**Filtered exhaust fan for the roofs of electrical cabinets**

**Who needs it and why**
- Cabinet builders and maintenance teams whose drives and power supplies overheat.
- Warm air collects at the top. The fan draws it out through the roof; room air enters through separate filters lower down.

**Market**
- 4,000 a year.
- Middle price: cost matters, but not ahead of a dry cabinet.

**Performance**
- At least 500 m³/h with clean filters fitted.
- No more than 100 W from 230 V AC, 50 Hz.

**Must fit**
- Square roof cut-out, 291 x 291 mm, in flat painted sheet 1.5 to 3.5 mm thick.
- Supply cable 6 to 8 mm in diameter, with cores of 0.75 to 1.5 mm², behind the cabinet's 6 A fuse.
- Visible outside in RAL 7035, to match the cabinets.

**Size and mass**
- Up to 480 mm square and 80 mm high above the roof.
- Up to 40 mm deep, measured down from the roof's upper face.
- Up to 6 kg, as one person lifts it onto the roof.

**Fitting and service**
- Goes in from above by hand, with no tools or further holes and a push of no more than 200 N.
- Can be taken off the roof only from inside the locked cabinet.
- Filters are changed from above with only a screwdriver, while the unit stays in the roof.

**Environment and safety**
- Workshops with dust, drips and splashes: IP54, also while the fan stands still.
- Ambient -10 to +55 °C, continuous running.
- Fingers kept from moving parts on the cabinet side, to ISO 13857.
- Touchable metal earthed, with under 0.1 ohm to the supply's earth terminal.

The designer's answer:

**What the brief comes down to**

500 m³/h is 0.139 m³/s, pushed through a filter and turned from upward to sideways within 120 mm of total height. The loads are a 200 N push on the hood, the unit's weight, a pull on the hood, and the wheel's unbalance at running speed. Water may reach the filter but not the cabinet.

**Design decisions**

1. **Filter on the outlet, round all four sides.** A flat mat across the cut-out could offer about 0.083 m². But it would lie under the fan, out of reach from above, and spray would reach the motor before the filter. I stand four mats, 10 mm thick, round the fan. Their clear face is four times 268 x 51 mm, or 0.055 m², so the air crosses at 0.139 / 0.055 = 2.5 m/s. That is fast, and I accept more frequent cleaning.

2. **A backward-curved wheel.** An axial fan 80 mm deep would leave at most 40 mm above it for the air to turn, and its flow falls off sharply against a filter. A centrifugal wheel throws the air straight at the mats. I choose a bought motorised impeller, 220 mm across and 71 mm high, rated 85 W. It runs at about 2,450 rpm loaded and 2,600 rpm free, or 41 to 43 Hz.

3. **The fan hangs from above.** Standing it on the finger guard would put a 92 mm motor flange in the 150 mm throat and cover 38% of it. Instead a steel carrier spans 254 mm between screws on four moulded towers.
   - A flat strip 130 x 1.52 mm has I = 38 mm⁴. With the 1.42 kg fan at mid-span it would resonate near 20 Hz, and the fan would run up through that.
   - Two upturned flanges, 10 mm high overall, raise I to about 760 mm⁴ and the frequency to about 90 Hz, ignoring holes and tower flexibility.
   - Each tower has a web to the side wall and a sloping brace to the next wall, against sway. I estimate 59 to 66 Hz for the whole, and 55 Hz warm with slack screws.

4. **Stepped spring catches.** Clamps tightened from inside can't be worked from above. A single ramped catch would have to cover 2 mm of sheet range within about 2.8 mm of overlap. That is a 35° slope, which a pull would slide out of the hole. I use flat shoulders: four groups of five curved fingers, stepped by 0.5 mm, so one finger of each group bears under the sheet.
   - The tips bend in 3.1 mm to pass the edge. Root strain is about 1.5 x 1.8 x 3.1 / 27.8² = 1.1%. A rib stops them at 4.4 mm.
   - A nose above each shoulder bears on the cut edge, so a loaded finger can't splay.
   - A bent finger stands about 1 mm higher than a free one, so the shoulder leaves 1.5 mm of over-travel into the roof gasket.
   - The gasket then pushes up with about 6,400 mm² x 0.015 MPa = 96 N. The unit weighs 50 N, so the catches are loaded by 46 N at 30% squeeze. Between steps, as the foam relaxes and with the guard's weight, it is less; whether they stay loaded has to be worked out from the foam's data and tested.

5. **Water runs outward.** The tray under the mats is level with the slot floors, so what the mats catch drains onto the roof outside the gasket. What soaks through falls into a 4 mm gutter behind them, held by an 11 mm kerb, and drains the same way. The capacitor stands 22.5 mm above the collar's lower edge and the inlet ring's rim only 20 mm, so pooled water would spill over the rim first.

6. **Inlet and guard in one piece with the base.** The bell mouth narrows to 150 mm and its ring enters the wheel's 159 mm eye with 2 mm of radial gap. Guard slots are under 6 mm, which calls for 10 mm of distance, and the blades start 11 mm above the guard's highest point.
   - The wheel's smooth shroud comes nearer, behind the inlet ring: 2 + 2.5 + 2 = 6.5 mm over the rim from the outermost slot. So that slot is only 3.8 mm wide, which calls for 2 mm. From the next one, 5.7 mm wide, the way is 6.6 + 2.5 + 2 = 11.1 mm.
   - The rings stand further out for this, round a wider hub. It costs about 300 of 11,700 mm² of free area, or at most 2.5% of the 590 m³/h that I estimate with even slots: 575 remains.

7. **Slots formed without side cores.** The base's walls flare out at 25°, so upright teeth in the mould pass through them and open 28 slots a side. Seen from the side these total about 31,000 mm², against the throat's 17,700 mm².

8. **A folded steel hood.** A moulded hood would need another large mould. Steel needs none and takes the cabinet's paint. At 1.21 mm it weighs 1.9 kg; at 2 mm it would weigh 3.2 kg and put the unit at 6.4 kg. Pressed in its middle, it sinks 1.8 mm and lands on the carrier's flanges.

9. **The hood stops on metal.** It bears on the heads of four brass inserts, which fix the seal's gap at 3.1 mm: 38% squeeze on 5 mm foam, however hard the screws are driven. Nylon washers and paint would keep the four screws from sure contact with earth, so the hood is left bare, but greased against rust, where it rests on these heads.

**How each piece is made at 4,000 a year**

- **Base, PC-ABS V0:** injection moulded in RAL 7035 from a sprue on the guard's hub, with four slides for the catches. It needs draft, cored posts and hollow towers.
- **Filter frame, PC-ABS V0:** injection moulded, parted at its flat top.
- **Hood, DC01 steel:** laser-cut, folded and powder coated after its earth stud is welded on, with a cap masking the stud and 10 mm discs masking the undersides of its screw holes.
- **Carrier, galvanised DX51D:** laser-cut and folded, with holes kept clear of the bends.
- **Roof gasket, hood seal, mats and label:** cut on steel-rule dies, so plain outlines in even thickness.

**Bought in**

- Motorised impeller with thermal cut-out; 2 µF, 450 V run capacitor.
- Four-pole spring terminal block for 2.5 mm²; cord grip for 6 to 8 mm cable, with polyamide M4 screws.
- Inserts, earth studs, earth tab, grommet, screws, nuts and washers.

**Order of assembly**

1. Heat-set the inserts in the base and stick on the roof gasket.
2. Fit the cord grip, terminal block and capacitor.
3. Press the earth studs into the carrier, fit the grommet and screw on the impeller.
4. Lower the carrier onto the towers, centre the wheel on the inlet ring and drive the screws.
5. Fit the earth tab, then wire the unit and tie the leads clear of the wheel.
6. Slide in the mats and cap them with the frame.
7. Stick the seal and label to the hood, grease its four bare rings, bolt on its earth lead, plug that onto the tab and drive four screws.
8. Test earth at the hood and each of its screws, insulation, current and direction of rotation.

**Check against the brief**

| Target | Verdict |
|---|---|
| 500 m³/h | To be tested; estimate 575 before the guard over the wheel is added |
| 100 W, 230 V, 50 Hz | Met: 85 W rated |
| 291 mm cut-out | Met: at the roof, 0.4 mm clear a side at the centring ribs, 0.9 mm or more at the plain walls |
| Sheet 1.5 to 3.5 mm | Met: each group has shoulders for 1.5, 2, 2.5, 3 and 3.5 mm; between steps the gasket's squeeze falls from 30% towards 20% |
| Supply cable | Met: the terminal block takes up to 2.5 mm² and the cord grip 6 to 8 mm; the unit draws 0.38 A behind the 6 A fuse |
| RAL 7035 outside | Met: the hood is painted in it, and the slotted base, which shows below the hood, is moulded in it |
| 480 mm square, 80 mm high | Met: 436 mm, and 72.4 mm over the screw heads |
| 40 mm deep | Met: 32.5 mm |
| 6 kg | Met so far: 5.13 kg; to be weighed with the guard and latches, which may add 0.87 kg |
| Fitting by hand, 200 N | No tools or holes needed; force to be tested, estimate 130 N |
| Removal only from inside | Release met; missed against force, see below |
| Filters from above | Met: four screws |
| IP54 | To be tested |
| -10 to +55 °C | To be tested, running warm without a break and starting at -10 °C |
| ISO 13857 | Met: the outermost slot, 3.8 mm wide, needs 2 mm and has 6.5 mm to the wheel's shroud; the others, of 4 to 6 mm, need 10 mm and have 11 mm or more |
| Touchable metal earthed, under 0.1 ohm | Hood to be tested on every unit, and with it its four screws, which are earthed through their inserts and the hood's bare rings. The cord grip's two screws have no way to earth, so they are polyamide, and its bar covers their inserts |
| Middle price | Not costed |

**Weak spots, accepted where no change is named**

- The four bearing catches hold an estimated 170 N, and the gasket already uses 46 N. A pull of about 125 N could free the unit from outside, so the hood is no handhold. Plastic latches, swung under the sheet by hand from inside when the supply is connected, must take the pull; their hold has to be tested. Still to be worked out is how they reach the sheet's underside, 29 to 31 mm above the collar's lower edge, as the collar leaves only about 1 mm beside the cut edge.
- The mats are small for the flow and need frequent cleaning.
- With the hood off, the wheel and the terminals' upper side are within reach, so protection during filter changes is missed. The supply must be isolated first. A fixed guard must cover both and stay on during filter changes; the airflow must be tested with it. Still to be worked out are its slots, how it closes round the wheel between the towers and the terminal pocket, and how the hood's earth lead passes it.
- The margin from 43 Hz running to 55 Hz warm is modest. A tap test must confirm it.

**Open points**

The model that follows doesn't have the guard over the wheel and terminals or the latches yet.
- Release waits for both, for the tests named above and for the costing.

design.py (build123d, millimetres) builds the pieces and their assembly, and ends with product, the parts list, where each made piece names the folder of its shop programs. Its other words: bodies: what moves as one, the first standing still; joins: how the copies of a body hold; joints: a tree, each at 0 in the pose drawn; after: joints that move first; order: each copy with the way it comes from, and how far; show: about six seconds of the product at work; stands: false if it is held, hung or bolted down; mounted: what a wall, door or bench holds; along: threaded on before the wire is fixed; limbs: a latch, tab or flap that bends as part of its piece; carries: the load of its use; yearly: how many are made in a year; spec: the ratings, loads, sizes and flows of such a product; tools: tool points with their payload; harnesses: wires and cables with their ends, holds and runs, cut to length.

FILE: design.py
"""Roof filter fan for electrical cabinets: 230 V, IP54, snaps into a square hole in the roof."""
from math import cos, radians, sin, tan

from build123d import *


# Hood
HEIGHT = 101
HOOD_W, HOOD_TOP_W, SKIRT_ANGLE = 436, 390, 45
HOOD_T = HOOD_R = 1.21  # 18 gauge, bent at one thickness
SEAM, TIP_R = 0.2, 1
SCREW_PITCH, HOOD_HOLE = 300, 5.5  # the holes allow for shrinkage and warming of the base
LABEL_L, LABEL_W, LABEL_T, LABEL_R = 60, 20, 0.5, 1.5
CEILING = HEIGHT - HOOD_T
SKIRT_A = radians(SKIRT_ANGLE)
HOOD_FLAT = HOOD_TOP_W / 2 - (HOOD_R + HOOD_T) * tan(SKIRT_A / 2)
SKIRT_X = HOOD_FLAT + (HOOD_R + HOOD_T) * sin(SKIRT_A)
SKIRT_Z = HEIGHT - (HOOD_R + HOOD_T) * (1 - cos(SKIRT_A))
SKIRT_L = (HOOD_W / 2 - SKIRT_X) / cos(SKIRT_A)
SKIRT_ROOT = HOOD_FLAT + (HOOD_R - SEAM) * sin(SKIRT_A)
SKIRT_TIP = SKIRT_ROOT + SKIRT_L * cos(SKIRT_A)
ON_SKIRT = Pos(SKIRT_X, 0, SKIRT_Z) * Rot(0, SKIRT_ANGLE, 0)

# Base
WALL, RIB, DRAFT, RIB_DRAFT = 2.5, 2, 1, 0.6
CUTOUT, FLANGE_Z = 291, 34  # filter fan cut-out; the flare's underside
OVERTRAVEL = 1.5  # a bent catch stands 1 higher, so the unit is pressed past its seat to latch
ROOF_Z, LEDGE_Z = FLANGE_Z - OVERTRAVEL, FLANGE_Z + WALL
COLLAR_W, COLLAR_R = CUTOUT - 3, 1.5
PANEL_W, RECESS_W = 233, 269
CENTRING_PITCH, CENTRING_Z, CENTRING_W, CENTRING_H = 185, 3, 1.2, 0.8
FLARE_W, FLARE_ANGLE, FLARE_R, FLARE_T = 320, 25, 4, 3.1
SLOTS, SLOT_PITCH, SLOT_W, TRAY_Z = 28, 10, 5, 39
RIM_W, RIM_Z = 378, 90
KERB_W, KERB_Z, GUTTER = 290, 50, 4  # water that passes a mat falls into the gutter and drains outward
GROOVE_OUT, GROOVE_IN, GROOVE_H, GROOVE_R = 317.5, 298.5, 2, 2
CATCH_X, CATCH_PITCH, CATCH_W, CATCH_T, ROOT_R = 120, 5, 3.3, 1.8, 1
CATCH_ROOT, CATCH_MID, CATCH_TIP = (140.5, 0), (142.8, 15), (148.5, 28)
ROOF_SHEETS = (1.5, 2, 2.5, 3, 3.5)  # one catch of each group locks under each thickness
FOOT_T, CATCH_REACH = 3.2, CATCH_TIP[0] + 0.5
CATCH_TOPS = [ROOF_Z - sheet for sheet in ROOF_SHEETS]
NOSE_Y, NOSE_Z = CUTOUT / 2 + 0.3, FLANGE_Z - 1  # presses on the cut edge, so a loaded catch can't splay
CATCH_NECK, HEEL_Y = (144.2, 24), 142.7
STOP_Y, STOP_T, STOP_H = 138.3, 1.7, 3  # a rib that ends the catches' travel
POST_W, POST_R, POST_CORE_W, POST_CORE_R, SPIGOT_D = 14, 2, 7, 1.5, 11.4
INSERT_HOLE, INSERT_L, INSERT_HEAD_D, INSERT_HEAD_T = 5.6, 8, 8, 0.8  # headed M4 insert; its 6.3 knurl melts into the hole
POST_Z, INSERT_DEPTH = CEILING - INSERT_HEAD_T, INSERT_L + 1.5
GUSSETS, GUSSET_PITCH, BARS, BAR_PITCH, BAR_L = 5, 70, 7, 40, 6
THROAT_D, BELL_R, BELL_H = 150, 18, 20  # 2 clear of the impeller's eye
HUB_R, HUB_H, SPOKES = 18.8, 3.2, 12
RINGS, RING_OUT, RING_PITCH, RING_T, RING_H = 7, 70.3, 7.5, 2, 6  # the outermost slot is 3.8, as the wheel's shroud is near
TOWER_X, TOWER_Y, TOWER_D, TOWER_TAPER = 127, 52, 22, 4
BRACE_T, BRACE_Z, BRACE_END_Z = 2.8, 66, 24  # the braces keep the fan's sway well above its running speed
BOSS_D, PILOT_D, PILOT_L, PILOT_LEAD = 9, 3.3, 15.5, 0.6
POCKET_L, POCKET_W, POCKET_H = 70, 58, 20
GRIP_X, GRIP_Z, GRIP_PITCH, GRIP_GAP, GRIP_W, GRIP_T = 102, 8, 18, 5, 9.2, 3.5  # supply cable clamp

# Seals and filter
FOAM_T, SEAL_GAP = 5, 3.1  # the hood seal is squeezed 38%, the roof gasket 30%
GASKET_IN, GASKET_W, GASKET_R = GROOVE_IN + 0.5, 5, POST_CORE_R  # its corners clear the post cores and show under the flare
SEAL_OUT, SEAL_IN, SEAL_OUT_R, SEAL_IN_R, SPIGOT_HOLE = 322, 300, 5, 28, 11.8
FRAME_R, FRAME_HOLE, LIP_H, LIP_ANGLE = 16, 12.5, 4.5, 10
FRAME_Z = CEILING - SEAL_GAP - WALL
MAT_T, MAT_OVERSIZE, MAT_R = 10, 1, 1
MAT_H = FRAME_Z - TRAY_Z + 2 * MAT_OVERSIZE
MAT_L = round(SCREW_PITCH - POST_W + 2 * MAT_H * tan(radians(DRAFT))) + 2 * MAT_OVERSIZE
MAT_IN = KERB_W / 2 + GUTTER
MAT_OUT = MAT_IN + MAT_T
FRAME_W = 2 * (MAT_OUT + WALL)

# Motorised impeller
WHEEL_D, EYE_D, EYE_Z, FAN_H = 220, 159, 17, 71
MOTOR_Z = EYE_Z + FAN_H
MOTOR_D, STATOR_H, ROTOR_H, ROTOR_GAP, MOTOR_PCD, MOTOR_SPIGOT_D = 92, 14, 47, 1, 58, 27
ROTOR_Z = MOTOR_Z - STATOR_H - ROTOR_GAP
DISC_Z, DISH_Z, DISH_IN, DISH_OUT = 80, 68, 60, 72
BLADES, BLADE_IN, BLADE_WRAP, BLADE_R, BLADE_T, BLADE_Z = 11, 78, 34, 95, 2, 29
SHROUD_Z, SHROUD_R, SHROUD_T = 33, 14, 2
OUTLET_X, OUTLET_D, OUTLET_H, BEARING_L = 34, 12, 9, 30

# Carrier and electrics
CARRIER_L, CARRIER_W, CARRIER_H, CARRIER_TIP_R = 278, 130, 10, 2
CARRIER_T = CARRIER_R = 1.52
DECK_Z, M4_CLEAR = MOTOR_Z + CARRIER_T, 4.5
TIE_X, TIE_PITCH, TIE_SLOT = 85, 9, (7, 3)
TERMINAL_X, TERMINAL_Y = 127, 97  # beside the carrier, open from above
TERMINAL_W, TERMINAL_L, TERMINAL_UP, TERMINAL_DOWN = 14, 32, 10, 14
TERMINAL_Z, POLES, POLE_PITCH, CLAMP_PITCH = POCKET_H + WALL, 4, 7.5, 6
GROMMET, GROMMET_HOLE, END_TIE = (TOWER_X, 0), 14, (CARRIER_L / 2 - 8, 38)
CAP_X, CAP_Y, CAP_L, CAP_W, CAP_H, CAP_LUG, CAP_LUG_T = 98, 120, 38, 28, 17, 20, 2
EARTH_STUD, TAB_STUD = (TIE_X, -28), (-42, 0)
TAB_EYE, TAB_ROOT, TAB_CRANK, TAB_L, TAB_W = 8, 8, 2.5, 8, 6.3  # DIN 46244 blade
STUD_FLANGE_T, LOCK_T, LUG_T, WASHER_T = 0.8, 0.5, 0.8, 0.8
HOOD_LUG_Z = CEILING - STUD_FLANGE_T


def grid(dx, dy, nx=2, ny=2):
    return [(p.position.X, p.position.Y) for p in GridLocations(dx, dy, nx, ny)]


POSTS = grid(SCREW_PITCH, SCREW_PITCH)
TOWERS = grid(2 * TOWER_X, 2 * TOWER_Y)
MOTOR_HOLES = grid(*[MOTOR_PCD * cos(radians(45))] * 2)
TIE_SLOTS = [(TIE_X, side * TIE_PITCH / 2) for side in (-1, 1)]
CAP_SCREW = (CAP_X - CAP_LUG, CAP_Y)
CAP_SEAT = TERMINAL_Z + CAP_H - CAP_LUG_T
GRIP_SCREWS = [(GRIP_X, TERMINAL_Y + side * GRIP_PITCH / 2) for side in (-1, 1)]
STUDS = [EARTH_STUD, TAB_STUD]
CARRIER_HOLES = {"motor screws": (MOTOR_HOLES, M4_CLEAR), "tower screws": (TOWERS, 4.8), "earth studs": (STUDS, 4),
                 "motor spigot": ([(0, 0)], MOTOR_SPIGOT_D + 0.5), "lead outlet": ([(OUTLET_X, 0)], OUTLET_D + 2),
                 "grommet": ([GROMMET], GROMMET_HOLE), "cable tie": ([END_TIE], 4.5)}
SIDES = [Rot(0, 0, 90 * k) for k in range(4)]
UP = (Align.CENTER, Align.CENTER, Align.MIN)
DOWN = (Align.CENTER, Align.CENTER, Align.MAX)
OUTWARD = (Align.MIN, Align.CENTER)


def level(z):
    return Plane.XY.offset(z)


def tapered_block(length, width, z0, z1, opening, radius=0):
    """A block, length x width at z0, whose sides open upward by `opening` degrees."""
    with BuildPart() as block:
        with BuildSketch(level(z0)):
            Rectangle(length, width)
        extrude(amount=z1 - z0)
        draft(block.faces().filter_by(Plane.XY, reverse=True), level(z0), -opening)
        if radius:
            fillet(block.edges().filter_by(Plane.XY, reverse=True), radius)
    return block.part


def tapered_square(width, radius, z0, z1, opening):
    return tapered_block(width, width, z0, z1, opening, radius)


def collar_block(inset, z0, z1):
    """The collar's outline, set back at the corners for the catches."""
    with BuildPart() as block:
        with BuildSketch(level(z0)):
            Rectangle(COLLAR_W - 2 * inset, RECESS_W - 2 * inset)
            Rectangle(PANEL_W - 2 * inset, COLLAR_W - 2 * inset)
        extrude(amount=z1 - z0)
        draft(block.faces().filter_by(Plane.XY, reverse=True), level(z0), -DRAFT)
        fillet(block.edges().filter_by(Plane.XY, reverse=True), COLLAR_R)
        if inset:
            fillet(block.edges().group_by(Axis.Z)[0], ROOT_R)
    return block.part


def base_outside():
    with BuildPart() as body:
        add(collar_block(0, 0, FLANGE_Z))
        add(tapered_square(FLARE_W, FLARE_R, FLANGE_Z, RIM_Z, FLARE_ANGLE))
        add(tapered_square(RIM_W, FLARE_R + WALL, RIM_Z, CEILING, DRAFT))
    return body.part


def outlet_room():
    """The hollow of the flare with its slots, whose floors drain the tray."""
    inside = FLARE_W + 2 * ((TRAY_Z - FLANGE_Z) * tan(radians(FLARE_ANGLE)) - FLARE_T / cos(radians(FLARE_ANGLE)))
    with BuildPart() as room:
        add(tapered_square(inside, FLARE_R - FLARE_T, TRAY_Z, CEILING, FLARE_ANGLE))
        with PolarLocations((RIM_W / 2 + MAT_IN) / 2, 4), GridLocations(0, SLOT_PITCH, 1, SLOTS):
            add(tapered_block(RIM_W / 2 - MAT_IN, SLOT_W, TRAY_Z, CEILING, RIB_DRAFT))
        bore = RIM_W - 2 * WALL - 2 * (RIM_Z - TRAY_Z) * tan(radians(DRAFT))
        add(tapered_square(bore, FLARE_R, TRAY_Z, CEILING, DRAFT), mode=Mode.INTERSECT)
    return room.part


def catch_back():
    """Three points of the arc behind a catch, from its foot up."""
    return [(CATCH_ROOT[0] - CATCH_T, FOOT_T), (CATCH_MID[0] - CATCH_T, CATCH_MID[1]), CATCH_NECK]


def catch_stop():
    with BuildPart() as stop, Locations(((PANEL_W + COLLAR_W) / 4 - 1, STOP_Y - STOP_T / 2, FLANGE_Z)):
        Box((COLLAR_W - PANEL_W) / 2, STOP_T, STOP_H, align=DOWN)
    return stop.part


def catch_group():
    """Five curved spring fingers, each with a nose and a shoulder at its own height."""
    with BuildPart() as group:
        for k, top in enumerate(CATCH_TOPS):
            with Locations((CATCH_X + k * CATCH_PITCH, CATCH_ROOT[0])):
                add(tapered_block(CATCH_W, FLARE_W - COLLAR_W, 0, NOSE_Z, RIB_DRAFT))
            with Locations((CATCH_X + k * CATCH_PITCH, NOSE_Y, top)):
                Box(CATCH_PITCH, FLARE_W - COLLAR_W, FLANGE_Z - top, align=(Align.CENTER, Align.MIN, Align.MIN), mode=Mode.SUBTRACT)
        back, foot = catch_back(), RECESS_W / 2 - 1
        with BuildSketch(Plane.YZ) as profile:
            with BuildLine():
                ThreePointArc(CATCH_ROOT, CATCH_MID, CATCH_TIP)
                Polyline(CATCH_TIP, (CATCH_TIP[0] + 0.2, NOSE_Z), (HEEL_Y, NOSE_Z), CATCH_NECK)
                ThreePointArc(*back)
                Polyline(back[0], (foot, FOOT_T), (foot, 0), CATCH_ROOT)
            make_face()
            fillet(profile.vertices().sort_by_distance(back[0])[0], ROOT_R)
        extrude(amount=COLLAR_W / 2, mode=Mode.INTERSECT)
    return group.part


def bell_room(grown=0):
    """The air in the bell mouth; grown by a wall it is the inlet ring's outside."""
    throat, mouth = THROAT_D / 2 + grown, THROAT_D / 2 + BELL_R
    with BuildPart() as room:
        with BuildSketch(Plane.XZ):
            with BuildLine():
                Polyline((mouth, grown), (0, grown), (0, BELL_H), (throat, BELL_H), (throat, BELL_R))
                RadiusArc((mouth, grown), (throat, BELL_R), BELL_R - grown)
            make_face()
        revolve()
    return room.part


def guard_dish():
    """The room over the finger guard, which dips towards its hub."""
    with BuildPart() as dish:
        with BuildSketch(Plane.XZ):
            Polygon((0, HUB_H), (HUB_R, HUB_H), (THROAT_D / 2, BELL_R), (THROAT_D / 2, BELL_H), (0, BELL_H), align=None)
        revolve()
    return dish.part


def inlet_openings():
    """The bell mouth less the guard's hub, spokes and rings."""
    with BuildPart() as openings:
        add(bell_room())
        Cone(HUB_R - 0.2, HUB_R, HUB_H, align=UP, mode=Mode.SUBTRACT)
        with PolarLocations(0, SPOKES // 2, angular_range=180):
            add(tapered_block(WHEEL_D, WALL, 0, BELL_H, RIB_DRAFT), mode=Mode.SUBTRACT)
        rise = (BELL_R - HUB_H) / (THROAT_D / 2 - HUB_R)
        radii = [RING_OUT - k * RING_PITCH for k in range(RINGS)]
        with BuildSketch(Plane.XZ), Locations([(r, HUB_H + (r - HUB_R) * rise) for r in radii]):
            Trapezoid(RING_T, 2 * RING_H, 90 - DRAFT, rotation=180)
        revolve(mode=Mode.SUBTRACT)
        add(guard_dish())
    return openings.part


def tower_ribs():
    """A web from a tower to the side wall, and a sloping brace across the corner to the next wall."""
    with BuildPart() as ribs:
        reach = (COLLAR_W / 2 - WALL / 2 - TOWER_Y) / sin(radians(45))
        along = Pos(TOWER_X, TOWER_Y) * Rot(0, 0, 135)
        with Locations(along * Pos(reach / 2, 0)):
            add(tapered_block(reach, BRACE_T, WALL, BRACE_Z, -RIB_DRAFT))
        with BuildSketch(Plane(along * Plane.XZ.location)):
            Polygon((0, 0), (reach, 0), (reach, BRACE_END_Z), (0, BRACE_Z), align=None)
        extrude(amount=WALL, both=True, mode=Mode.INTERSECT)
        with BuildSketch(level(WALL)), Locations((TOWER_X, TOWER_Y)):
            Rectangle(COLLAR_W / 2 - 0.5 - TOWER_X, WALL, align=OUTWARD)
        extrude(amount=KERB_Z - WALL, taper=RIB_DRAFT)
    return ribs.part


def make_base():
    with BuildPart() as base:
        # Collar, slotted flare, kerb and gasket groove
        add(base_outside())
        add(outlet_room(), mode=Mode.SUBTRACT)
        add(tapered_square(KERB_W, COLLAR_R, TRAY_Z, KERB_Z, -DRAFT))
        add(tapered_square(KERB_W - 2 * WALL, ROOT_R, LEDGE_Z, KERB_Z, DRAFT), mode=Mode.SUBTRACT)
        add(collar_block(WALL, WALL, KERB_Z), mode=Mode.SUBTRACT)
        with BuildSketch(level(FLANGE_Z)):
            RectangleRounded(GROOVE_OUT, GROOVE_OUT, GROOVE_R)
            Rectangle(GROOVE_IN, GROOVE_IN, mode=Mode.SUBTRACT)
        extrude(amount=GROOVE_H, taper=DRAFT, mode=Mode.SUBTRACT)
        with BuildSketch(level(FLANGE_Z)):  # coring under the gutter
            Rectangle(GROOVE_IN - 2 * RIB, SCREW_PITCH - POST_W)
            Rectangle(PANEL_W, GROOVE_IN - 2 * RIB)
            Rectangle(KERB_W, KERB_W, mode=Mode.SUBTRACT)
        extrude(amount=GROOVE_H, taper=DRAFT, mode=Mode.SUBTRACT)
        # Catches and centring ribs
        group = catch_group() + catch_stop()
        with PolarLocations(0, 2):
            add([group, group.mirror(Plane.YZ)])
        with GridLocations(CENTRING_PITCH, COLLAR_W, 2, 2):
            add(tapered_block(CENTRING_W, 2 * CENTRING_H, CENTRING_Z, FLANGE_Z, RIB_DRAFT))
        # Inlet ring and finger guard
        add(bell_room(WALL))
        add(inlet_openings(), mode=Mode.SUBTRACT)
        # Bars and gussets hold the mats between them and bear the filter frame
        with BuildSketch(level(TRAY_Z)):
            with PolarLocations(MAT_IN - BAR_L, 4), GridLocations(0, BAR_PITCH, 1, BARS):
                Rectangle(BAR_L, WALL, align=OUTWARD)
            with PolarLocations(MAT_OUT, 4), GridLocations(0, GUSSET_PITCH, 1, GUSSETS):
                Rectangle(RIM_W / 2 - MAT_OUT, WALL, align=OUTWARD)
        ribs = extrude(amount=FRAME_Z - LIP_H - TRAY_Z, taper=RIB_DRAFT, mode=Mode.PRIVATE)
        add(ribs & tapered_square(FLARE_W - WALL, FLARE_R, FLANGE_Z, RIM_Z, FLARE_ANGLE))
        # Hood posts, cored from both ends inside the gasket
        with Locations(POSTS):
            add(tapered_square(POST_W, POST_R, LEDGE_Z, FRAME_Z, -DRAFT))
            add(tapered_square(POST_CORE_W, POST_CORE_R, FLANGE_Z, POST_Z - INSERT_DEPTH - WALL, -DRAFT), mode=Mode.SUBTRACT)
        with BuildSketch(level(FRAME_Z)), Locations(POSTS):
            Circle(SPIGOT_D / 2)
        extrude(amount=POST_Z - FRAME_Z, taper=DRAFT)
        with Locations(level(POST_Z)), Locations(POSTS):
            Cylinder(INSERT_HOLE / 2, INSERT_DEPTH, align=DOWN, mode=Mode.SUBTRACT)
        # Carrier towers, each braced to two walls
        ribs = tower_ribs()
        with PolarLocations(0, 2):
            add([ribs, ribs.mirror(Plane.YZ)])
        with BuildSketch(), Locations(TOWERS):
            Circle(TOWER_D / 2)
        extrude(amount=MOTOR_Z, taper=TOWER_TAPER)
        with BuildSketch(), Locations(TOWERS):
            Circle(TOWER_D / 2 - WALL)
        extrude(amount=MOTOR_Z - PILOT_L - WALL, taper=TOWER_TAPER, mode=Mode.SUBTRACT)
        # Terminal pocket, open to the cabinet; its roof lifts the capacitor above the inlet ring's rim
        with Locations(((COLLAR_W - POCKET_L) / 2 - WALL, (RECESS_W - POCKET_W) / 2 - WALL)):
            add(tapered_block(POCKET_L + 2 * RIB, POCKET_W + 2 * RIB, 0, TERMINAL_Z, -DRAFT, ROOT_R + RIB))
            add(tapered_block(POCKET_L, POCKET_W, 0, POCKET_H, -DRAFT, ROOT_R), mode=Mode.SUBTRACT)
        with Locations((TERMINAL_X, TERMINAL_Y, POCKET_H)):
            Box(TERMINAL_W + 0.3, TERMINAL_L + 0.3, WALL, align=UP, mode=Mode.SUBTRACT)
        # Bosses and saddle of the cable clamp
        with BuildSketch(level(POCKET_H)), Locations(GRIP_SCREWS):
            Circle(GRIP_W / 2)
        extrude(amount=GRIP_Z - POCKET_H, taper=DRAFT)
        with Locations((GRIP_X, TERMINAL_Y)):
            add(tapered_block(RIB, GRIP_PITCH, POCKET_H, GRIP_Z + GRIP_GAP, DRAFT))
        with Locations(level(GRIP_Z)), Locations(GRIP_SCREWS):
            Cylinder(INSERT_HOLE / 2, POCKET_H - GRIP_Z, align=UP, mode=Mode.SUBTRACT)
        # Capacitor boss and the screws' pilot holes
        with BuildSketch(level(TERMINAL_Z)), Locations(CAP_SCREW):
            Circle(BOSS_D / 2)
        extrude(amount=CAP_SEAT - TERMINAL_Z, taper=RIB_DRAFT)
        with Locations((*CAP_SCREW, CAP_SEAT), *[(*p, MOTOR_Z) for p in TOWERS]):
            CounterSinkHole(PILOT_D / 2, PILOT_D / 2 + PILOT_LEAD, PILOT_L, 60)
    return base.part


def make_hood():
    with BuildPart() as skirt:
        with BuildSketch(ON_SKIRT) as flap:
            Polygon((0, -SKIRT_ROOT), (SKIRT_L, -SKIRT_TIP), (SKIRT_L, SKIRT_TIP), (0, SKIRT_ROOT), align=None)
            fillet(flap.vertices().group_by(Axis.X)[-1], TIP_R)
        extrude(amount=-HOOD_T)
        with BuildSketch(Plane.YZ.offset(HOOD_FLAT)), Locations((0, HEIGHT - HOOD_T / 2)):
            Rectangle(2 * HOOD_FLAT, HOOD_T)
        revolve(axis=Axis((HOOD_FLAT, 0, CEILING - HOOD_R), (0, 1, 0)), revolution_arc=SKIRT_ANGLE)
    with BuildPart() as hood:
        with BuildSketch():
            Rectangle(2 * HOOD_FLAT, 2 * HOOD_FLAT)
            with Locations(POSTS):
                Circle(HOOD_HOLE / 2, mode=Mode.SUBTRACT)
        extrude(amount=HOOD_T)
        with Locations((0, 0, -CEILING)), Locations(SIDES):
            add(skirt.part)
    return hood.part


def make_label():
    with BuildPart() as label:
        with BuildSketch():
            RectangleRounded(LABEL_W, LABEL_L, LABEL_R)
        extrude(amount=LABEL_T)
    return label.part


def gasket_edge(grown=0):
    """The corners of the roof gasket's inner edge, which steps out round the posts' core holes."""
    side = GASKET_IN / 2 + grown
    near, far = (SCREW_PITCH / 2 + way * (POST_CORE_W / 2 + grown) for way in (-1, 1))
    points = [(side, near), (far, near), (far, far), (near, far), (near, side)]
    for _ in range(3):
        points += [(-y, x) for x, y in points[-5:]]
    return points


def make_roof_gasket():
    with BuildPart() as gasket:
        with BuildSketch() as loop:
            Polygon(*gasket_edge(GASKET_W), align=None)
            Polygon(*gasket_edge(), align=None, mode=Mode.SUBTRACT)
            fillet(loop.vertices(), GASKET_R)
        extrude(amount=FOAM_T)
    return gasket.part


def make_hood_seal():
    with BuildPart() as seal:
        with BuildSketch():
            RectangleRounded(SEAL_OUT, SEAL_OUT, SEAL_OUT_R)
            RectangleRounded(SEAL_IN, SEAL_IN, SEAL_IN_R, mode=Mode.SUBTRACT)
            with Locations(POSTS):
                Circle(SPIGOT_HOLE / 2, mode=Mode.SUBTRACT)
        extrude(amount=FOAM_T)
    return seal.part


def make_filter_mat():
    with BuildPart() as mat:
        with BuildSketch():
            RectangleRounded(MAT_H, MAT_L, MAT_R)
        extrude(amount=MAT_T)
    return mat.part


def make_filter_frame():
    """A channel that caps the mats and bears the hood seal; its splayed lips stand on the base's bars and gussets."""
    mouth, opening = 2 * (MAT_OUT + LIP_H * tan(radians(LIP_ANGLE))), 2 * (MAT_IN - WALL)
    with BuildPart() as frame:
        add(tapered_square(FRAME_W, FLARE_R, -LIP_H, WALL, DRAFT))
        add(tapered_square(mouth, FLARE_R - WALL, -LIP_H, 0, -LIP_ANGLE), mode=Mode.SUBTRACT)
        with BuildSketch():
            RectangleRounded(opening, opening, FRAME_R)
            with Locations(POSTS):
                Circle(FRAME_HOLE / 2)
        extrude(amount=WALL, taper=DRAFT, mode=Mode.SUBTRACT)
        with PolarLocations(MAT_IN - WALL / 2, 4):
            add(tapered_block(WALL, SCREW_PITCH - POST_W - WALL, 0, -LIP_H, LIP_ANGLE))
    return frame.part


def make_carrier():
    with BuildPart() as carrier:
        with BuildSketch(Plane.YZ) as section:
            Rectangle(CARRIER_W, CARRIER_H, align=(Align.CENTER, Align.MIN))
            fillet(section.vertices().group_by(Axis.Y)[0], CARRIER_R + CARRIER_T)
            with Locations((0, CARRIER_T + CARRIER_H)):
                RectangleRounded(CARRIER_W - 2 * CARRIER_T, 2 * CARRIER_H, CARRIER_R, mode=Mode.SUBTRACT)
        extrude(amount=CARRIER_L / 2, both=True)
        fillet(carrier.edges().filter_by(Axis.Y).group_by(Axis.Z)[-1], CARRIER_TIP_R)
        with BuildSketch():
            for places, d in CARRIER_HOLES.values():
                with Locations(places):
                    Circle(d / 2)
            with Locations(TIE_SLOTS):
                SlotOverall(*TIE_SLOT)
        extrude(amount=CARRIER_T, mode=Mode.SUBTRACT)
    return carrier.part


def shroud_room(inset=0):
    """What lies outside and under the shroud's air side."""
    eye, top = EYE_D / 2 + inset, SHROUD_Z - inset
    with BuildPart() as room:
        with BuildSketch(Plane.XZ) as section:
            Polygon((eye, EYE_Z), (WHEEL_D / 2, EYE_Z), (WHEEL_D / 2, top), (eye, top), align=None)
            fillet(section.vertices().sort_by_distance((eye, top))[0], SHROUD_R - inset)
        revolve()
    return room.part


def make_motor_stator():
    """Fixed part of the bought fan: four M4 x 5 on a 58 circle, spigot and lead outlet."""
    with BuildPart() as stator:
        Cylinder(MOTOR_D / 2, STATOR_H, align=DOWN)
        fillet(stator.edges().sort_by(Axis.Z)[-1], 3)
        Cylinder(MOTOR_SPIGOT_D / 2, 2, align=UP)
        Cylinder(MOTOR_SPIGOT_D / 2, STATOR_H + ROTOR_GAP + BEARING_L, align=DOWN)  # bearing tube
        with Locations((OUTLET_X, 0)):
            Cylinder(OUTLET_D / 2, OUTLET_H, align=UP)
        with Locations(MOTOR_HOLES):
            Hole(2, 6)
    return stator.part


def make_motor_rotor():
    """Turning part of the bought fan: rotor can and backward-curved wheel, balanced as one; clockwise seen from the inlet."""
    back = [(MOTOR_D / 2 - 1, DISH_Z), (DISH_IN, DISH_Z), (DISH_OUT, DISC_Z), (WHEEL_D / 2, DISC_Z)]
    camber = RadiusArc((BLADE_IN, 0), Vector(WHEEL_D / 2 - WALL, 0).rotate(Axis.Z, -BLADE_WRAP), BLADE_R)
    with BuildPart() as rotor:
        with BuildSketch(level(BLADE_Z)), PolarLocations(0, BLADES):
            SlotArc(camber, BLADE_T)
        extrude(amount=DISC_Z - WALL - BLADE_Z)
        add(shroud_room())
        add(shroud_room(SHROUD_T), mode=Mode.SUBTRACT)
        with BuildSketch(Plane.XZ):
            Polygon(*[(r, z - WALL) for r, z in back], *reversed(back), align=None)
        revolve()
        with Locations((0, 0, ROTOR_Z)):
            Cylinder(MOTOR_D / 2, ROTOR_H, align=DOWN)
            fillet(rotor.edges(Select.LAST).sort_by(Axis.Z)[0], 16)
            Hole(MOTOR_SPIGOT_D / 2 + 0.05, BEARING_L + 0.1)
    return Pos(0, 0, -ROTOR_Z) * rotor.part


def make_capacitor():
    with BuildPart() as capacitor:
        with BuildSketch(Plane.XZ):
            RectangleRounded(CAP_L, CAP_H, 1.5, align=(Align.CENTER, Align.MIN))
        extrude(amount=CAP_W / 2, both=True)
        with BuildSketch(level(CAP_H)):
            SlotCenterPoint((0, CAP_W / 2), (0, CAP_LUG), 10)
            with Locations((0, CAP_LUG)):
                Circle(M4_CLEAR / 2, mode=Mode.SUBTRACT)
        extrude(amount=-CAP_LUG_T)
    return capacitor.part


def make_terminal_block():
    """Poles PE, L, N and Z with two clamps each on top; the supply enters the first three from below."""
    with BuildPart() as block:
        Box(TERMINAL_W + 3, TERMINAL_L + 3, TERMINAL_UP, align=UP)
        Box(TERMINAL_W, TERMINAL_L, TERMINAL_DOWN, align=DOWN)
        with BuildSketch(Plane.YZ), Locations((0, -WALL - 3.25)):  # barbs
            Trapezoid(TERMINAL_L + 1.5, 6, 82, rotation=180)
        extrude(amount=3, both=True)
        with Locations((0, 0, TERMINAL_UP)), GridLocations(CLAMP_PITCH, POLE_PITCH, 2, POLES):
            Hole(1.5, 1)
        with Locations((0, -POLE_PITCH / 2, -TERMINAL_DOWN)), GridLocations(0, POLE_PITCH, 1, POLES - 1):
            Hole(2, 6)
            with Locations((-4.5, 0)):  # release slots
                Box(2, 3.5, 8, mode=Mode.SUBTRACT)
    return block.part


def make_grommet():
    with BuildPart() as grommet:
        with BuildSketch(Plane.XZ), Locations((GROMMET_HOLE / 2, CARRIER_T / 2)):
            RectangleRounded(4, CARRIER_T + 3, 1)
            Rectangle(2, CARRIER_T, align=OUTWARD, mode=Mode.SUBTRACT)
        revolve()
    return grommet.part


def make_cable_clamp():
    with BuildPart() as bar:
        with BuildSketch():
            SlotCenterToCenter(GRIP_PITCH, GRIP_W, rotation=90)
            with GridLocations(0, GRIP_PITCH, 1, 2):
                Circle(M4_CLEAR / 2, mode=Mode.SUBTRACT)
        extrude(amount=GRIP_T)
    return bar.part


def make_earth_tab():
    """An eye for the stud and a cranked blade for the hood lead's receptacle."""
    under = [(-TAB_EYE / 2, 0), (TAB_ROOT - TAB_CRANK, 0), (TAB_ROOT, TAB_CRANK), (TAB_ROOT + TAB_L, TAB_CRANK)]
    with BuildPart() as tab:
        with BuildSketch():
            Circle(TAB_EYE / 2)
            Rectangle(TAB_ROOT + TAB_L, TAB_W, align=OUTWARD)
            Circle(2.15, mode=Mode.SUBTRACT)
        extrude(amount=TAB_CRANK + LUG_T)
        with BuildSketch(Plane.XZ):
            Polygon(*under, *[(x, z + LUG_T) for x, z in reversed(under)], align=None)
        extrude(amount=TAB_EYE, both=True, mode=Mode.INTERSECT)
    return tab.part


def make_screw(d, length, head_h, head_d=8, point=(0.45, 0.48)):
    """Pan head screw with a cross recess."""
    crown, rim = (0.3 * head_d, head_h), (head_d / 2, 0.42 * head_h)
    with BuildPart() as screw:
        with BuildSketch(Plane.XZ):
            with BuildLine():
                Polyline(crown, (0, head_h), (0, -length), (d / 2 - point[0], -length),
                         (d / 2, point[1] - length), (d / 2, 0), (head_d / 2, 0), rim)
                RadiusArc(crown, rim, 0.3 * head_d)
            make_face()
        revolve()
        with BuildSketch(level(head_h)), PolarLocations(0, 2, angular_range=180):
            Rectangle(d, d / 4)
        extrude(amount=-d / 2, mode=Mode.SUBTRACT)
    return screw.part


def make_washer(outside, thickness):
    with BuildPart() as washer:
        Cylinder(outside / 2, thickness, align=UP)
        Hole(2.15)
    return washer.part


def make_insert(headed=True):
    """The hood bears on its head; the cable clamp's have none. The knurl, which lies in the plastic, is left off"""
    with BuildPart() as insert:
        Cylinder(INSERT_HOLE / 2, INSERT_L, align=DOWN)
        if headed:
            Cylinder(INSERT_HEAD_D / 2, INSERT_HEAD_T, align=UP)
        Hole(2)
    return insert.part


def make_stud(length, flange=0):
    with BuildPart() as stud:
        Cylinder(2, length, align=UP)
        chamfer(stud.edges().sort_by(Axis.Z)[-1], 0.45)
        if flange:
            Cylinder(flange / 2, STUD_FLANGE_T, align=UP)
    return stud.part


def make_nut():
    with BuildPart() as nut:
        with BuildSketch():
            RegularPolygon(3.5, 6, major_radius=False)
            Circle(2, mode=Mode.SUBTRACT)
        extrude(amount=3.2)
    return nut.part


if __name__ == "__main__":
    flip = Rot(180, 0, 0)
    mat, stud, nut = make_filter_mat(), make_stud(8), make_nut()
    insert, grip_insert = make_insert(), make_insert(headed=False)
    washer, lock = make_washer(9, WASHER_T), make_washer(8, LOCK_T)
    hood_screw, motor_screw = make_screw(4, 10, 3.1), make_screw(4, 6, 3.1)
    tapping_screw, clamp_screw = make_screw(4.2, 16, 3.5, point=(1.7, 3.4)), make_screw(4, 12, 3.1)
    assembly = Compound(children=[
        Location() * make_base(),  # Base-1
        Pos(0, 0, FLANGE_Z + GROOVE_H - FOAM_T) * make_roof_gasket(),  # Roof gasket-1
        *[Pos(*p, POST_Z) * insert for p in POSTS],  # Insert
        Pos(TERMINAL_X, TERMINAL_Y, TERMINAL_Z) * make_terminal_block(),  # Terminal block-1
        *[Pos(*p, GRIP_Z) * flip * grip_insert for p in GRIP_SCREWS],  # Grip insert
        Pos(GRIP_X, TERMINAL_Y, GRIP_Z - GRIP_T) * make_cable_clamp(),  # Cable clamp-1
        *[Pos(*p, GRIP_Z - GRIP_T) * flip * clamp_screw for p in GRIP_SCREWS],  # Clamp screw
        Pos(CAP_X, CAP_Y, TERMINAL_Z) * Rot(0, 0, 90) * make_capacitor(),  # Capacitor-1
        Pos(*CAP_SCREW, TERMINAL_Z + CAP_H) * tapping_screw,  # Capacitor screw-1
        Pos(0, 0, MOTOR_Z) * make_motor_stator(),  # Motor stator-1
        Pos(0, 0, ROTOR_Z) * make_motor_rotor(),  # Motor rotor-1
        Pos(0, 0, MOTOR_Z) * make_carrier(),  # Carrier-1
        Pos(*GROMMET, MOTOR_Z) * make_grommet(),  # Grommet-1
        *[Pos(*p, DECK_Z) * motor_screw for p in MOTOR_HOLES],  # Motor screw
        *[Pos(*p, DECK_Z) * tapping_screw for p in TOWERS],  # Carrier screw
        *[Pos(*p, MOTOR_Z) * stud for p in STUDS],  # Earth stud
        Pos(*TAB_STUD, DECK_Z) * Rot(0, 0, 180) * make_earth_tab(),  # Earth tab-1
        *[Pos(*p, DECK_Z + LUG_T) * lock for p in STUDS],  # Toothed washer
        *[Pos(*p, DECK_Z + LOCK_T + LUG_T) * nut for p in STUDS],  # Earth nut
        *[side * Pos(MAT_IN, 0, (TRAY_Z + FRAME_Z) / 2) * Rot(0, 90, 0) * mat for side in SIDES],  # Filter mat
        Pos(0, 0, FRAME_Z) * make_filter_frame(),  # Filter frame-1
        Pos(0, 0, CEILING) * make_hood(),  # Hood-1
        Pos(0, 0, CEILING - (SEAL_GAP + FOAM_T) / 2) * make_hood_seal(),  # Hood seal-1
        ON_SKIRT * Pos(SKIRT_L / 2, 0) * make_label(),  # Label-1
        Pos(0, 0, CEILING) * flip * make_stud(6, flange=5.5),  # Hood earth stud-1
        Pos(0, 0, HOOD_LUG_Z - LUG_T) * flip * lock,  # Toothed washer-3
        Pos(0, 0, HOOD_LUG_Z - LUG_T - LOCK_T) * flip * nut,  # Earth nut-3
        *[Pos(*p, HEIGHT) * washer for p in POSTS],  # Sealing washer
        *[Pos(*p, HEIGHT + WASHER_T) * hood_screw for p in POSTS],  # Hood screw
    ])


def copies(name, count=4):
    return [f"{name}-{k + 1}" for k in range(count)]


def from_above(names, travel=30):
    return {"put": names, "from": [0, 0, 1], "travel": travel}


def from_below(names, travel=30):
    return {"put": names, "from": [0, 0, -1], "travel": travel}


def m4(male, place, z0, z1):
    return {"male": male, "d": 4, "pitch": 0.7, "from": [*place, z0], "to": [*place, z1]}


def clamps(row, pole):
    """Wire ends on top of the terminal block, about `pole` pitches from its middle."""
    return {"on": "Terminal block-1", "by": "ferrule", "out": [0, 0, 1], "row": [0, 1, 0], "pitch": POLE_PITCH,
            "at": [TERMINAL_X + row * CLAMP_PITCH / 2, TERMINAL_Y + pole * POLE_PITCH, TERMINAL_Z + TERMINAL_UP]}


def catch_limb(name, sx, sy):
    xs = sorted(sx * (CATCH_X + k * CATCH_PITCH) for k in (-0.5, len(ROOF_SHEETS) - 0.5))
    ys = sorted(sy * y for y in (STOP_Y + 0.2, CATCH_REACH))
    return {"name": name, "of": "Base-1", "box": list(zip(xs, ys, (FOOT_T + ROOT_R, NOSE_Z + 0.5))),
            "at": [sx * CATCH_X, sy * (CATCH_ROOT[0] - CATCH_T / 2), FOOT_T + ROOT_R], "axis": [sy, 0, 0], "range": [0, CATCH_SWING]}


FAN = "motorised impeller 220 x 71, balanced: external-rotor fan 230 V 50 Hz 85 W 2600 rpm with ball bearings and thermal cut-out"
CATCHES = {"front left catches": (-1, -1), "front right catches": (1, -1), "back left catches": (-1, 1), "back right catches": (1, 1)}
CATCH_SWING = 8.6  # to the stop rib; 7.2 frees the roof. The catches bend all along, not at a hinge

product = {
    "name": "Roof filter fan",
    "yearly": 4000,
    "pieces": {
        "Base": {"folder": "base", "material": "PC-ABS V0", "finish": "#d9dcdb plastic"},  # RAL 7035
        "Hood": {"folder": "hood", "material": "steel DC01", "finish": "#d9dcdb paint"},  # RAL 7035; bare where it rests on the inserts
        "Label": {"folder": "label", "material": "PET", "finish": "#d3dbd9 plastic"},
        "Carrier": {"folder": "carrier", "material": "galvanised steel DX51D", "finish": "zinc steel"},
        "Filter frame": {"folder": "filter_frame", "material": "PC-ABS V0", "finish": "#58585a plastic"},
        "Filter mat": {"folder": "filter_mat", "material": "felt", "finish": "#48484a felt"},  # G3 polyester fleece
        # Both seals are soft closed-cell EPDM, about 15 kPa as fitted; seals and mats are drawn unsqueezed
        "Roof gasket": {"folder": "roof_gasket", "material": "foam", "finish": "#505052 foam"},
        "Hood seal": {"folder": "hood_seal", "material": "foam", "finish": "black foam"},
        "Motor stator": {"bought": FAN, "material": "aluminium", "finish": "aluminium", "grams": 700,
                         "threads": [m4(False, p, 0, -5) for p in MOTOR_HOLES]},
        "Motor rotor": {"bought": FAN, "material": "steel", "finish": "black paint", "grams": 720},
        "Capacitor": {"bought": "motor run capacitor 2 uF 450 V, box type with lug and leads", "material": "PBT",
                      "finish": "black plastic", "grams": 22},
        "Terminal block": {"bought": "snap-in feed-through spring terminal block, 4 poles, 2.5 mm2, 400 V 16 A",
                           "material": "PA6 V0", "finish": "grey plastic", "grams": 16},
        "Grommet": {"bought": "rubber grommet 10 x 14 x 1.5", "material": "rubber", "finish": "black rubber", "grams": 1},
        "Cable clamp": {"bought": "cord grip bar for 6 to 8 mm cable, holes at 18", "material": "PA6 V0", "finish": "white plastic", "grams": 0.5},
        "Earth tab": {"bought": "cranked tab DIN 46244 6.3 x 0.8 with M4 eye", "material": "brass C260", "finish": "brass", "grams": 0.9},
        "Hood earth stud": {"bought": "weld stud ISO 13918 PT M4x6", "material": "mild steel S235", "finish": "copper",
                            "grams": 0.7, "threads": [m4(True, (0, 0), STUD_FLANGE_T, 6)]},
        "Toothed washer": {"bought": "toothed lock washer DIN 6798 J4.3", "material": "spring steel", "finish": "zinc steel", "grams": 0.2},
        "Earth stud": {"bought": "STUD M4x8"},
        "Earth nut": {"bought": "ISO4032 M4"},
        "Insert": {"bought": "headed heat-set insert M4x8, knurl 6.3 for a 5.6 hole", "material": "brass C360", "finish": "brass",
                   "grams": 1.3, "threads": [m4(False, (0, 0), INSERT_HEAD_T, -INSERT_L)]},
        "Grip insert": {"bought": "headless heat-set insert M4x8, knurl 6.3 for a 5.6 hole", "material": "brass C360", "finish": "brass",
                        "grams": 1, "threads": [m4(False, (0, 0), 0, -INSERT_L)]},
        "Hood screw": {"bought": "ISO7045 M4x10", "material": "stainless steel 304", "finish": "stainless steel"},  # with a polyamide locking patch
        "Sealing washer": {"bought": "NYLON M4"},
        "Motor screw": {"bought": "ISO7045 M4x6"},
        "Clamp screw": {"bought": "ISO7045 M4x12", "material": "PA6 V0", "finish": "white plastic"},  # metal ones would need earthing
        "Carrier screw": {"bought": "TAPPING 4.2x16"},
        "Capacitor screw": {"bought": "TAPPING 4.2x16"},
    },
    "bodies": {"housing": ["Base-1"], "impeller": ["Motor rotor-1"]},
    "joins": [
        ["Hood earth stud-1", "Hood-1", "weld"],  # capacitor discharge, before coating
        ["Roof gasket-1", "Base-1", "glue"], ["Hood seal-1", "Hood-1", "glue"], ["Label-1", "Hood-1", "glue"],  # self-adhesive
        ["Terminal block-1", "Base-1", "snap"],
        *[[name, "Base-1", "press"] for name in copies("Insert") + copies("Grip insert", 2)],  # knurled and heat-set
        *[[name, "Carrier-1", "press"] for name in copies("Earth stud", 2)],  # self-clinching, with ribbed heads
        *[[name, "Motor stator-1", "glue"] for name in copies("Motor screw")],  # thread locker
    ],
    "joints": [{"name": "spin", "type": "hinge", "on": "housing", "moves": "impeller", "at": [0, 0, ROTOR_Z], "axis": [0, 0, 1]}],
    "limbs": [catch_limb(name, *corner) for name, corner in CATCHES.items()],
    "order": [
        {"put": ["Base-1"]},
        from_above(copies("Insert")),
        from_below(copies("Grip insert", 2)),
        from_below(["Roof gasket-1"], 50),
        from_below(["Cable clamp-1"]),
        from_below(copies("Clamp screw", 2)),
        from_above(["Terminal block-1"], 100),
        from_above(["Capacitor-1"], 110),
        from_above(["Capacitor screw-1"], 100),
        {"group": "fan", "steps": [
            {"put": ["Carrier-1"]},
            from_below(copies("Earth stud", 2)),
            from_above(["Grommet-1"]),
            from_below(["Motor stator-1", "Motor rotor-1"]),
            from_above(copies("Motor screw"))]},
        from_above(["@fan"], 100),
        from_above(copies("Carrier screw")),
        from_above(["Earth tab-1"]),
        from_above(copies("Toothed washer", 2)),
        from_above(copies("Earth nut", 2)),
        from_above(copies("Filter mat"), 70),
        from_above(["Filter frame-1"], 70),
        {"group": "hood", "steps": [
            {"put": ["Hood-1"]},
            from_below(["Hood earth stud-1"]),
            from_below(["Hood seal-1"]),
            {"put": ["Label-1"], "from": [1, 0, 1], "travel": 30},
            from_below(["Toothed washer-3"]),
            from_below(["Earth nut-3"])]},
        from_above(["@hood"], 45),
        from_above(copies("Sealing washer")),
        from_above(copies("Hood screw")),
    ],
    "harnesses": [
        {"name": "Motor leads", "after": "Carrier screw-1",
         "ends": {"motor": {"on": "Motor stator-1", "by": "lead", "at": [OUTLET_X + OUTLET_D / 2, 0, DECK_Z + 4], "out": [1, 0, 0]},
                  "block": clamps(1, 0),
                  "pe": clamps(-1, -1.5),
                  "carrier": {"on": "Earth stud-1", "by": "ring M4", "at": [*EARTH_STUD, DECK_Z], "out": [1, 0, 0], "row": [0, 0, 1]}},
         "holds": {"tie": {"tie": "Carrier-1", "at": [TIE_X, 0, DECK_Z + 3], "along": [1, 0, 0]},
                   "end": {"tie": "Carrier-1", "at": [CARRIER_L / 2 - 3, END_TIE[1], MOTOR_Z - 3], "along": [0, 1, 0]},  # then behind the tower
                   "fork": {"at": [TERMINAL_X + 3, TERMINAL_Y - 13, 62], "along": [0, 1, -2]}},
         "runs": [{"via": ["motor", 45, "tie", 92, [TOWER_X - 12, -3, DECK_Z + 7], [*GROMMET, MOTOR_Z], [TOWER_X + 7, 14, MOTOR_Z - 9],
                           "end", 55, "fork"], "cover": "sleeve"},
                  ["carrier", 90, [TOWER_X - 6, -12, DECK_Z + 6], [TOWER_X + 1, -3, MOTOR_Z], [TOWER_X + 10, 12, MOTOR_Z - 8], "end"],
                  ["fork", 30, "block"], ["fork", 27, "pe"]],
         "wires": [["PE", "motor.1", "block.1", "0.5 mm2 green-yellow"],
                   ["L", "motor.2", "block.2", "0.5 mm2 blue", 0.38],
                   ["N", "motor.3", "block.3", "0.5 mm2 black", 0.3],
                   ["Z", "motor.4", "block.4", "0.5 mm2 brown", 0.25],
                   ["PE", "carrier.1", "pe.1", "0.75 mm2 green-yellow"]]},
        {"name": "Capacitor leads", "after": "Capacitor screw-1",
         "ends": {"cap": {"on": "Capacitor-1", "by": "lead", "at": [CAP_X + CAP_W / 2, CAP_Y, TERMINAL_Z + CAP_H / 2], "out": [1, 0, 0]},
                  "block": clamps(-1, 1)},
         "runs": [["cap", 42, [TERMINAL_X - 3, CAP_Y - 4, 46], "block"]],
         "wires": [["N", "cap.1", "block.1", "0.5 mm2 black", 0.25], ["Z", "cap.2", "block.2", "0.5 mm2 brown", 0.25]]},
        # The hood's lead is too short to leave the carrier's channel, whichever way round the hood is fitted.
        # For a filter change the hood is tilted, the receptacle pulled off its tab, and the lead goes with the hood.
        {"name": "Hood earth", "after": "Label-1",
         "ends": {"carrier": {"on": "Earth tab-1", "by": "spade 6.3", "out": [-1, 0, 0], "row": [0, 1, 0],
                              "at": [TAB_STUD[0] - TAB_ROOT - TAB_L, TAB_STUD[1], DECK_Z + TAB_CRANK + LUG_T / 2]},
                  "hood": {"on": "Hood earth stud-1", "by": "ring M4", "at": [0, 0, HOOD_LUG_Z], "out": [0, 1, 0], "row": [0, 0, -1]}},
         "runs": [["carrier", 115, [-80, 18, DECK_Z + 3], [-45, 32, DECK_Z + 3], [-10, 28, DECK_Z + 7], "hood"]],
         "wires": [["PE", "carrier.1", "hood.1", "0.75 mm2 green-yellow"]]},
    ],
    "show": [{"move": dict.fromkeys(CATCHES, CATCH_SWING), "seconds": 0.8}, {"move": dict.fromkeys(CATCHES, 0), "seconds": 0.3},
             {"move": {"spin": 2160}, "seconds": 5, "steady": True}],
    "carries": [{"on": ["Hood-1"], "newtons": 200}],  # the fitter presses the unit into the roof
    "stands": False,
    "mounted": ["Base-1"],
    "spec": {
        "size": [HOOD_W, HOOD_W, 105], "grams": 5130,
        # The fault rating holds behind the cabinet's 6 A fuse; the motor has its own thermal cut-out.
        "volts": 230, "hz": 50, "amps": 0.38, "watts": 85, "watts_lost": 35, "ka": 1.5, "bil_kv": 2.5, "cooling": "AF", "ip": "IP54",
        "mates": [["Base-1", "roof opening 291 x 291"], ["Carrier-1", "PCD 58"], ["Earth stud-1", "stud M4"]],
        "swap": {"pull": [0, 0, 1], "grip": "Hood-1", "release": "front left catches", "live": False, "tools": True},  # all four groups of catches are pressed back in turn
        "flows": [{"of": "air", "bar": 0.004, "in": [42, 18, 2], "out": [SLOT_PITCH / 2, -173, 65]}],
    },
}
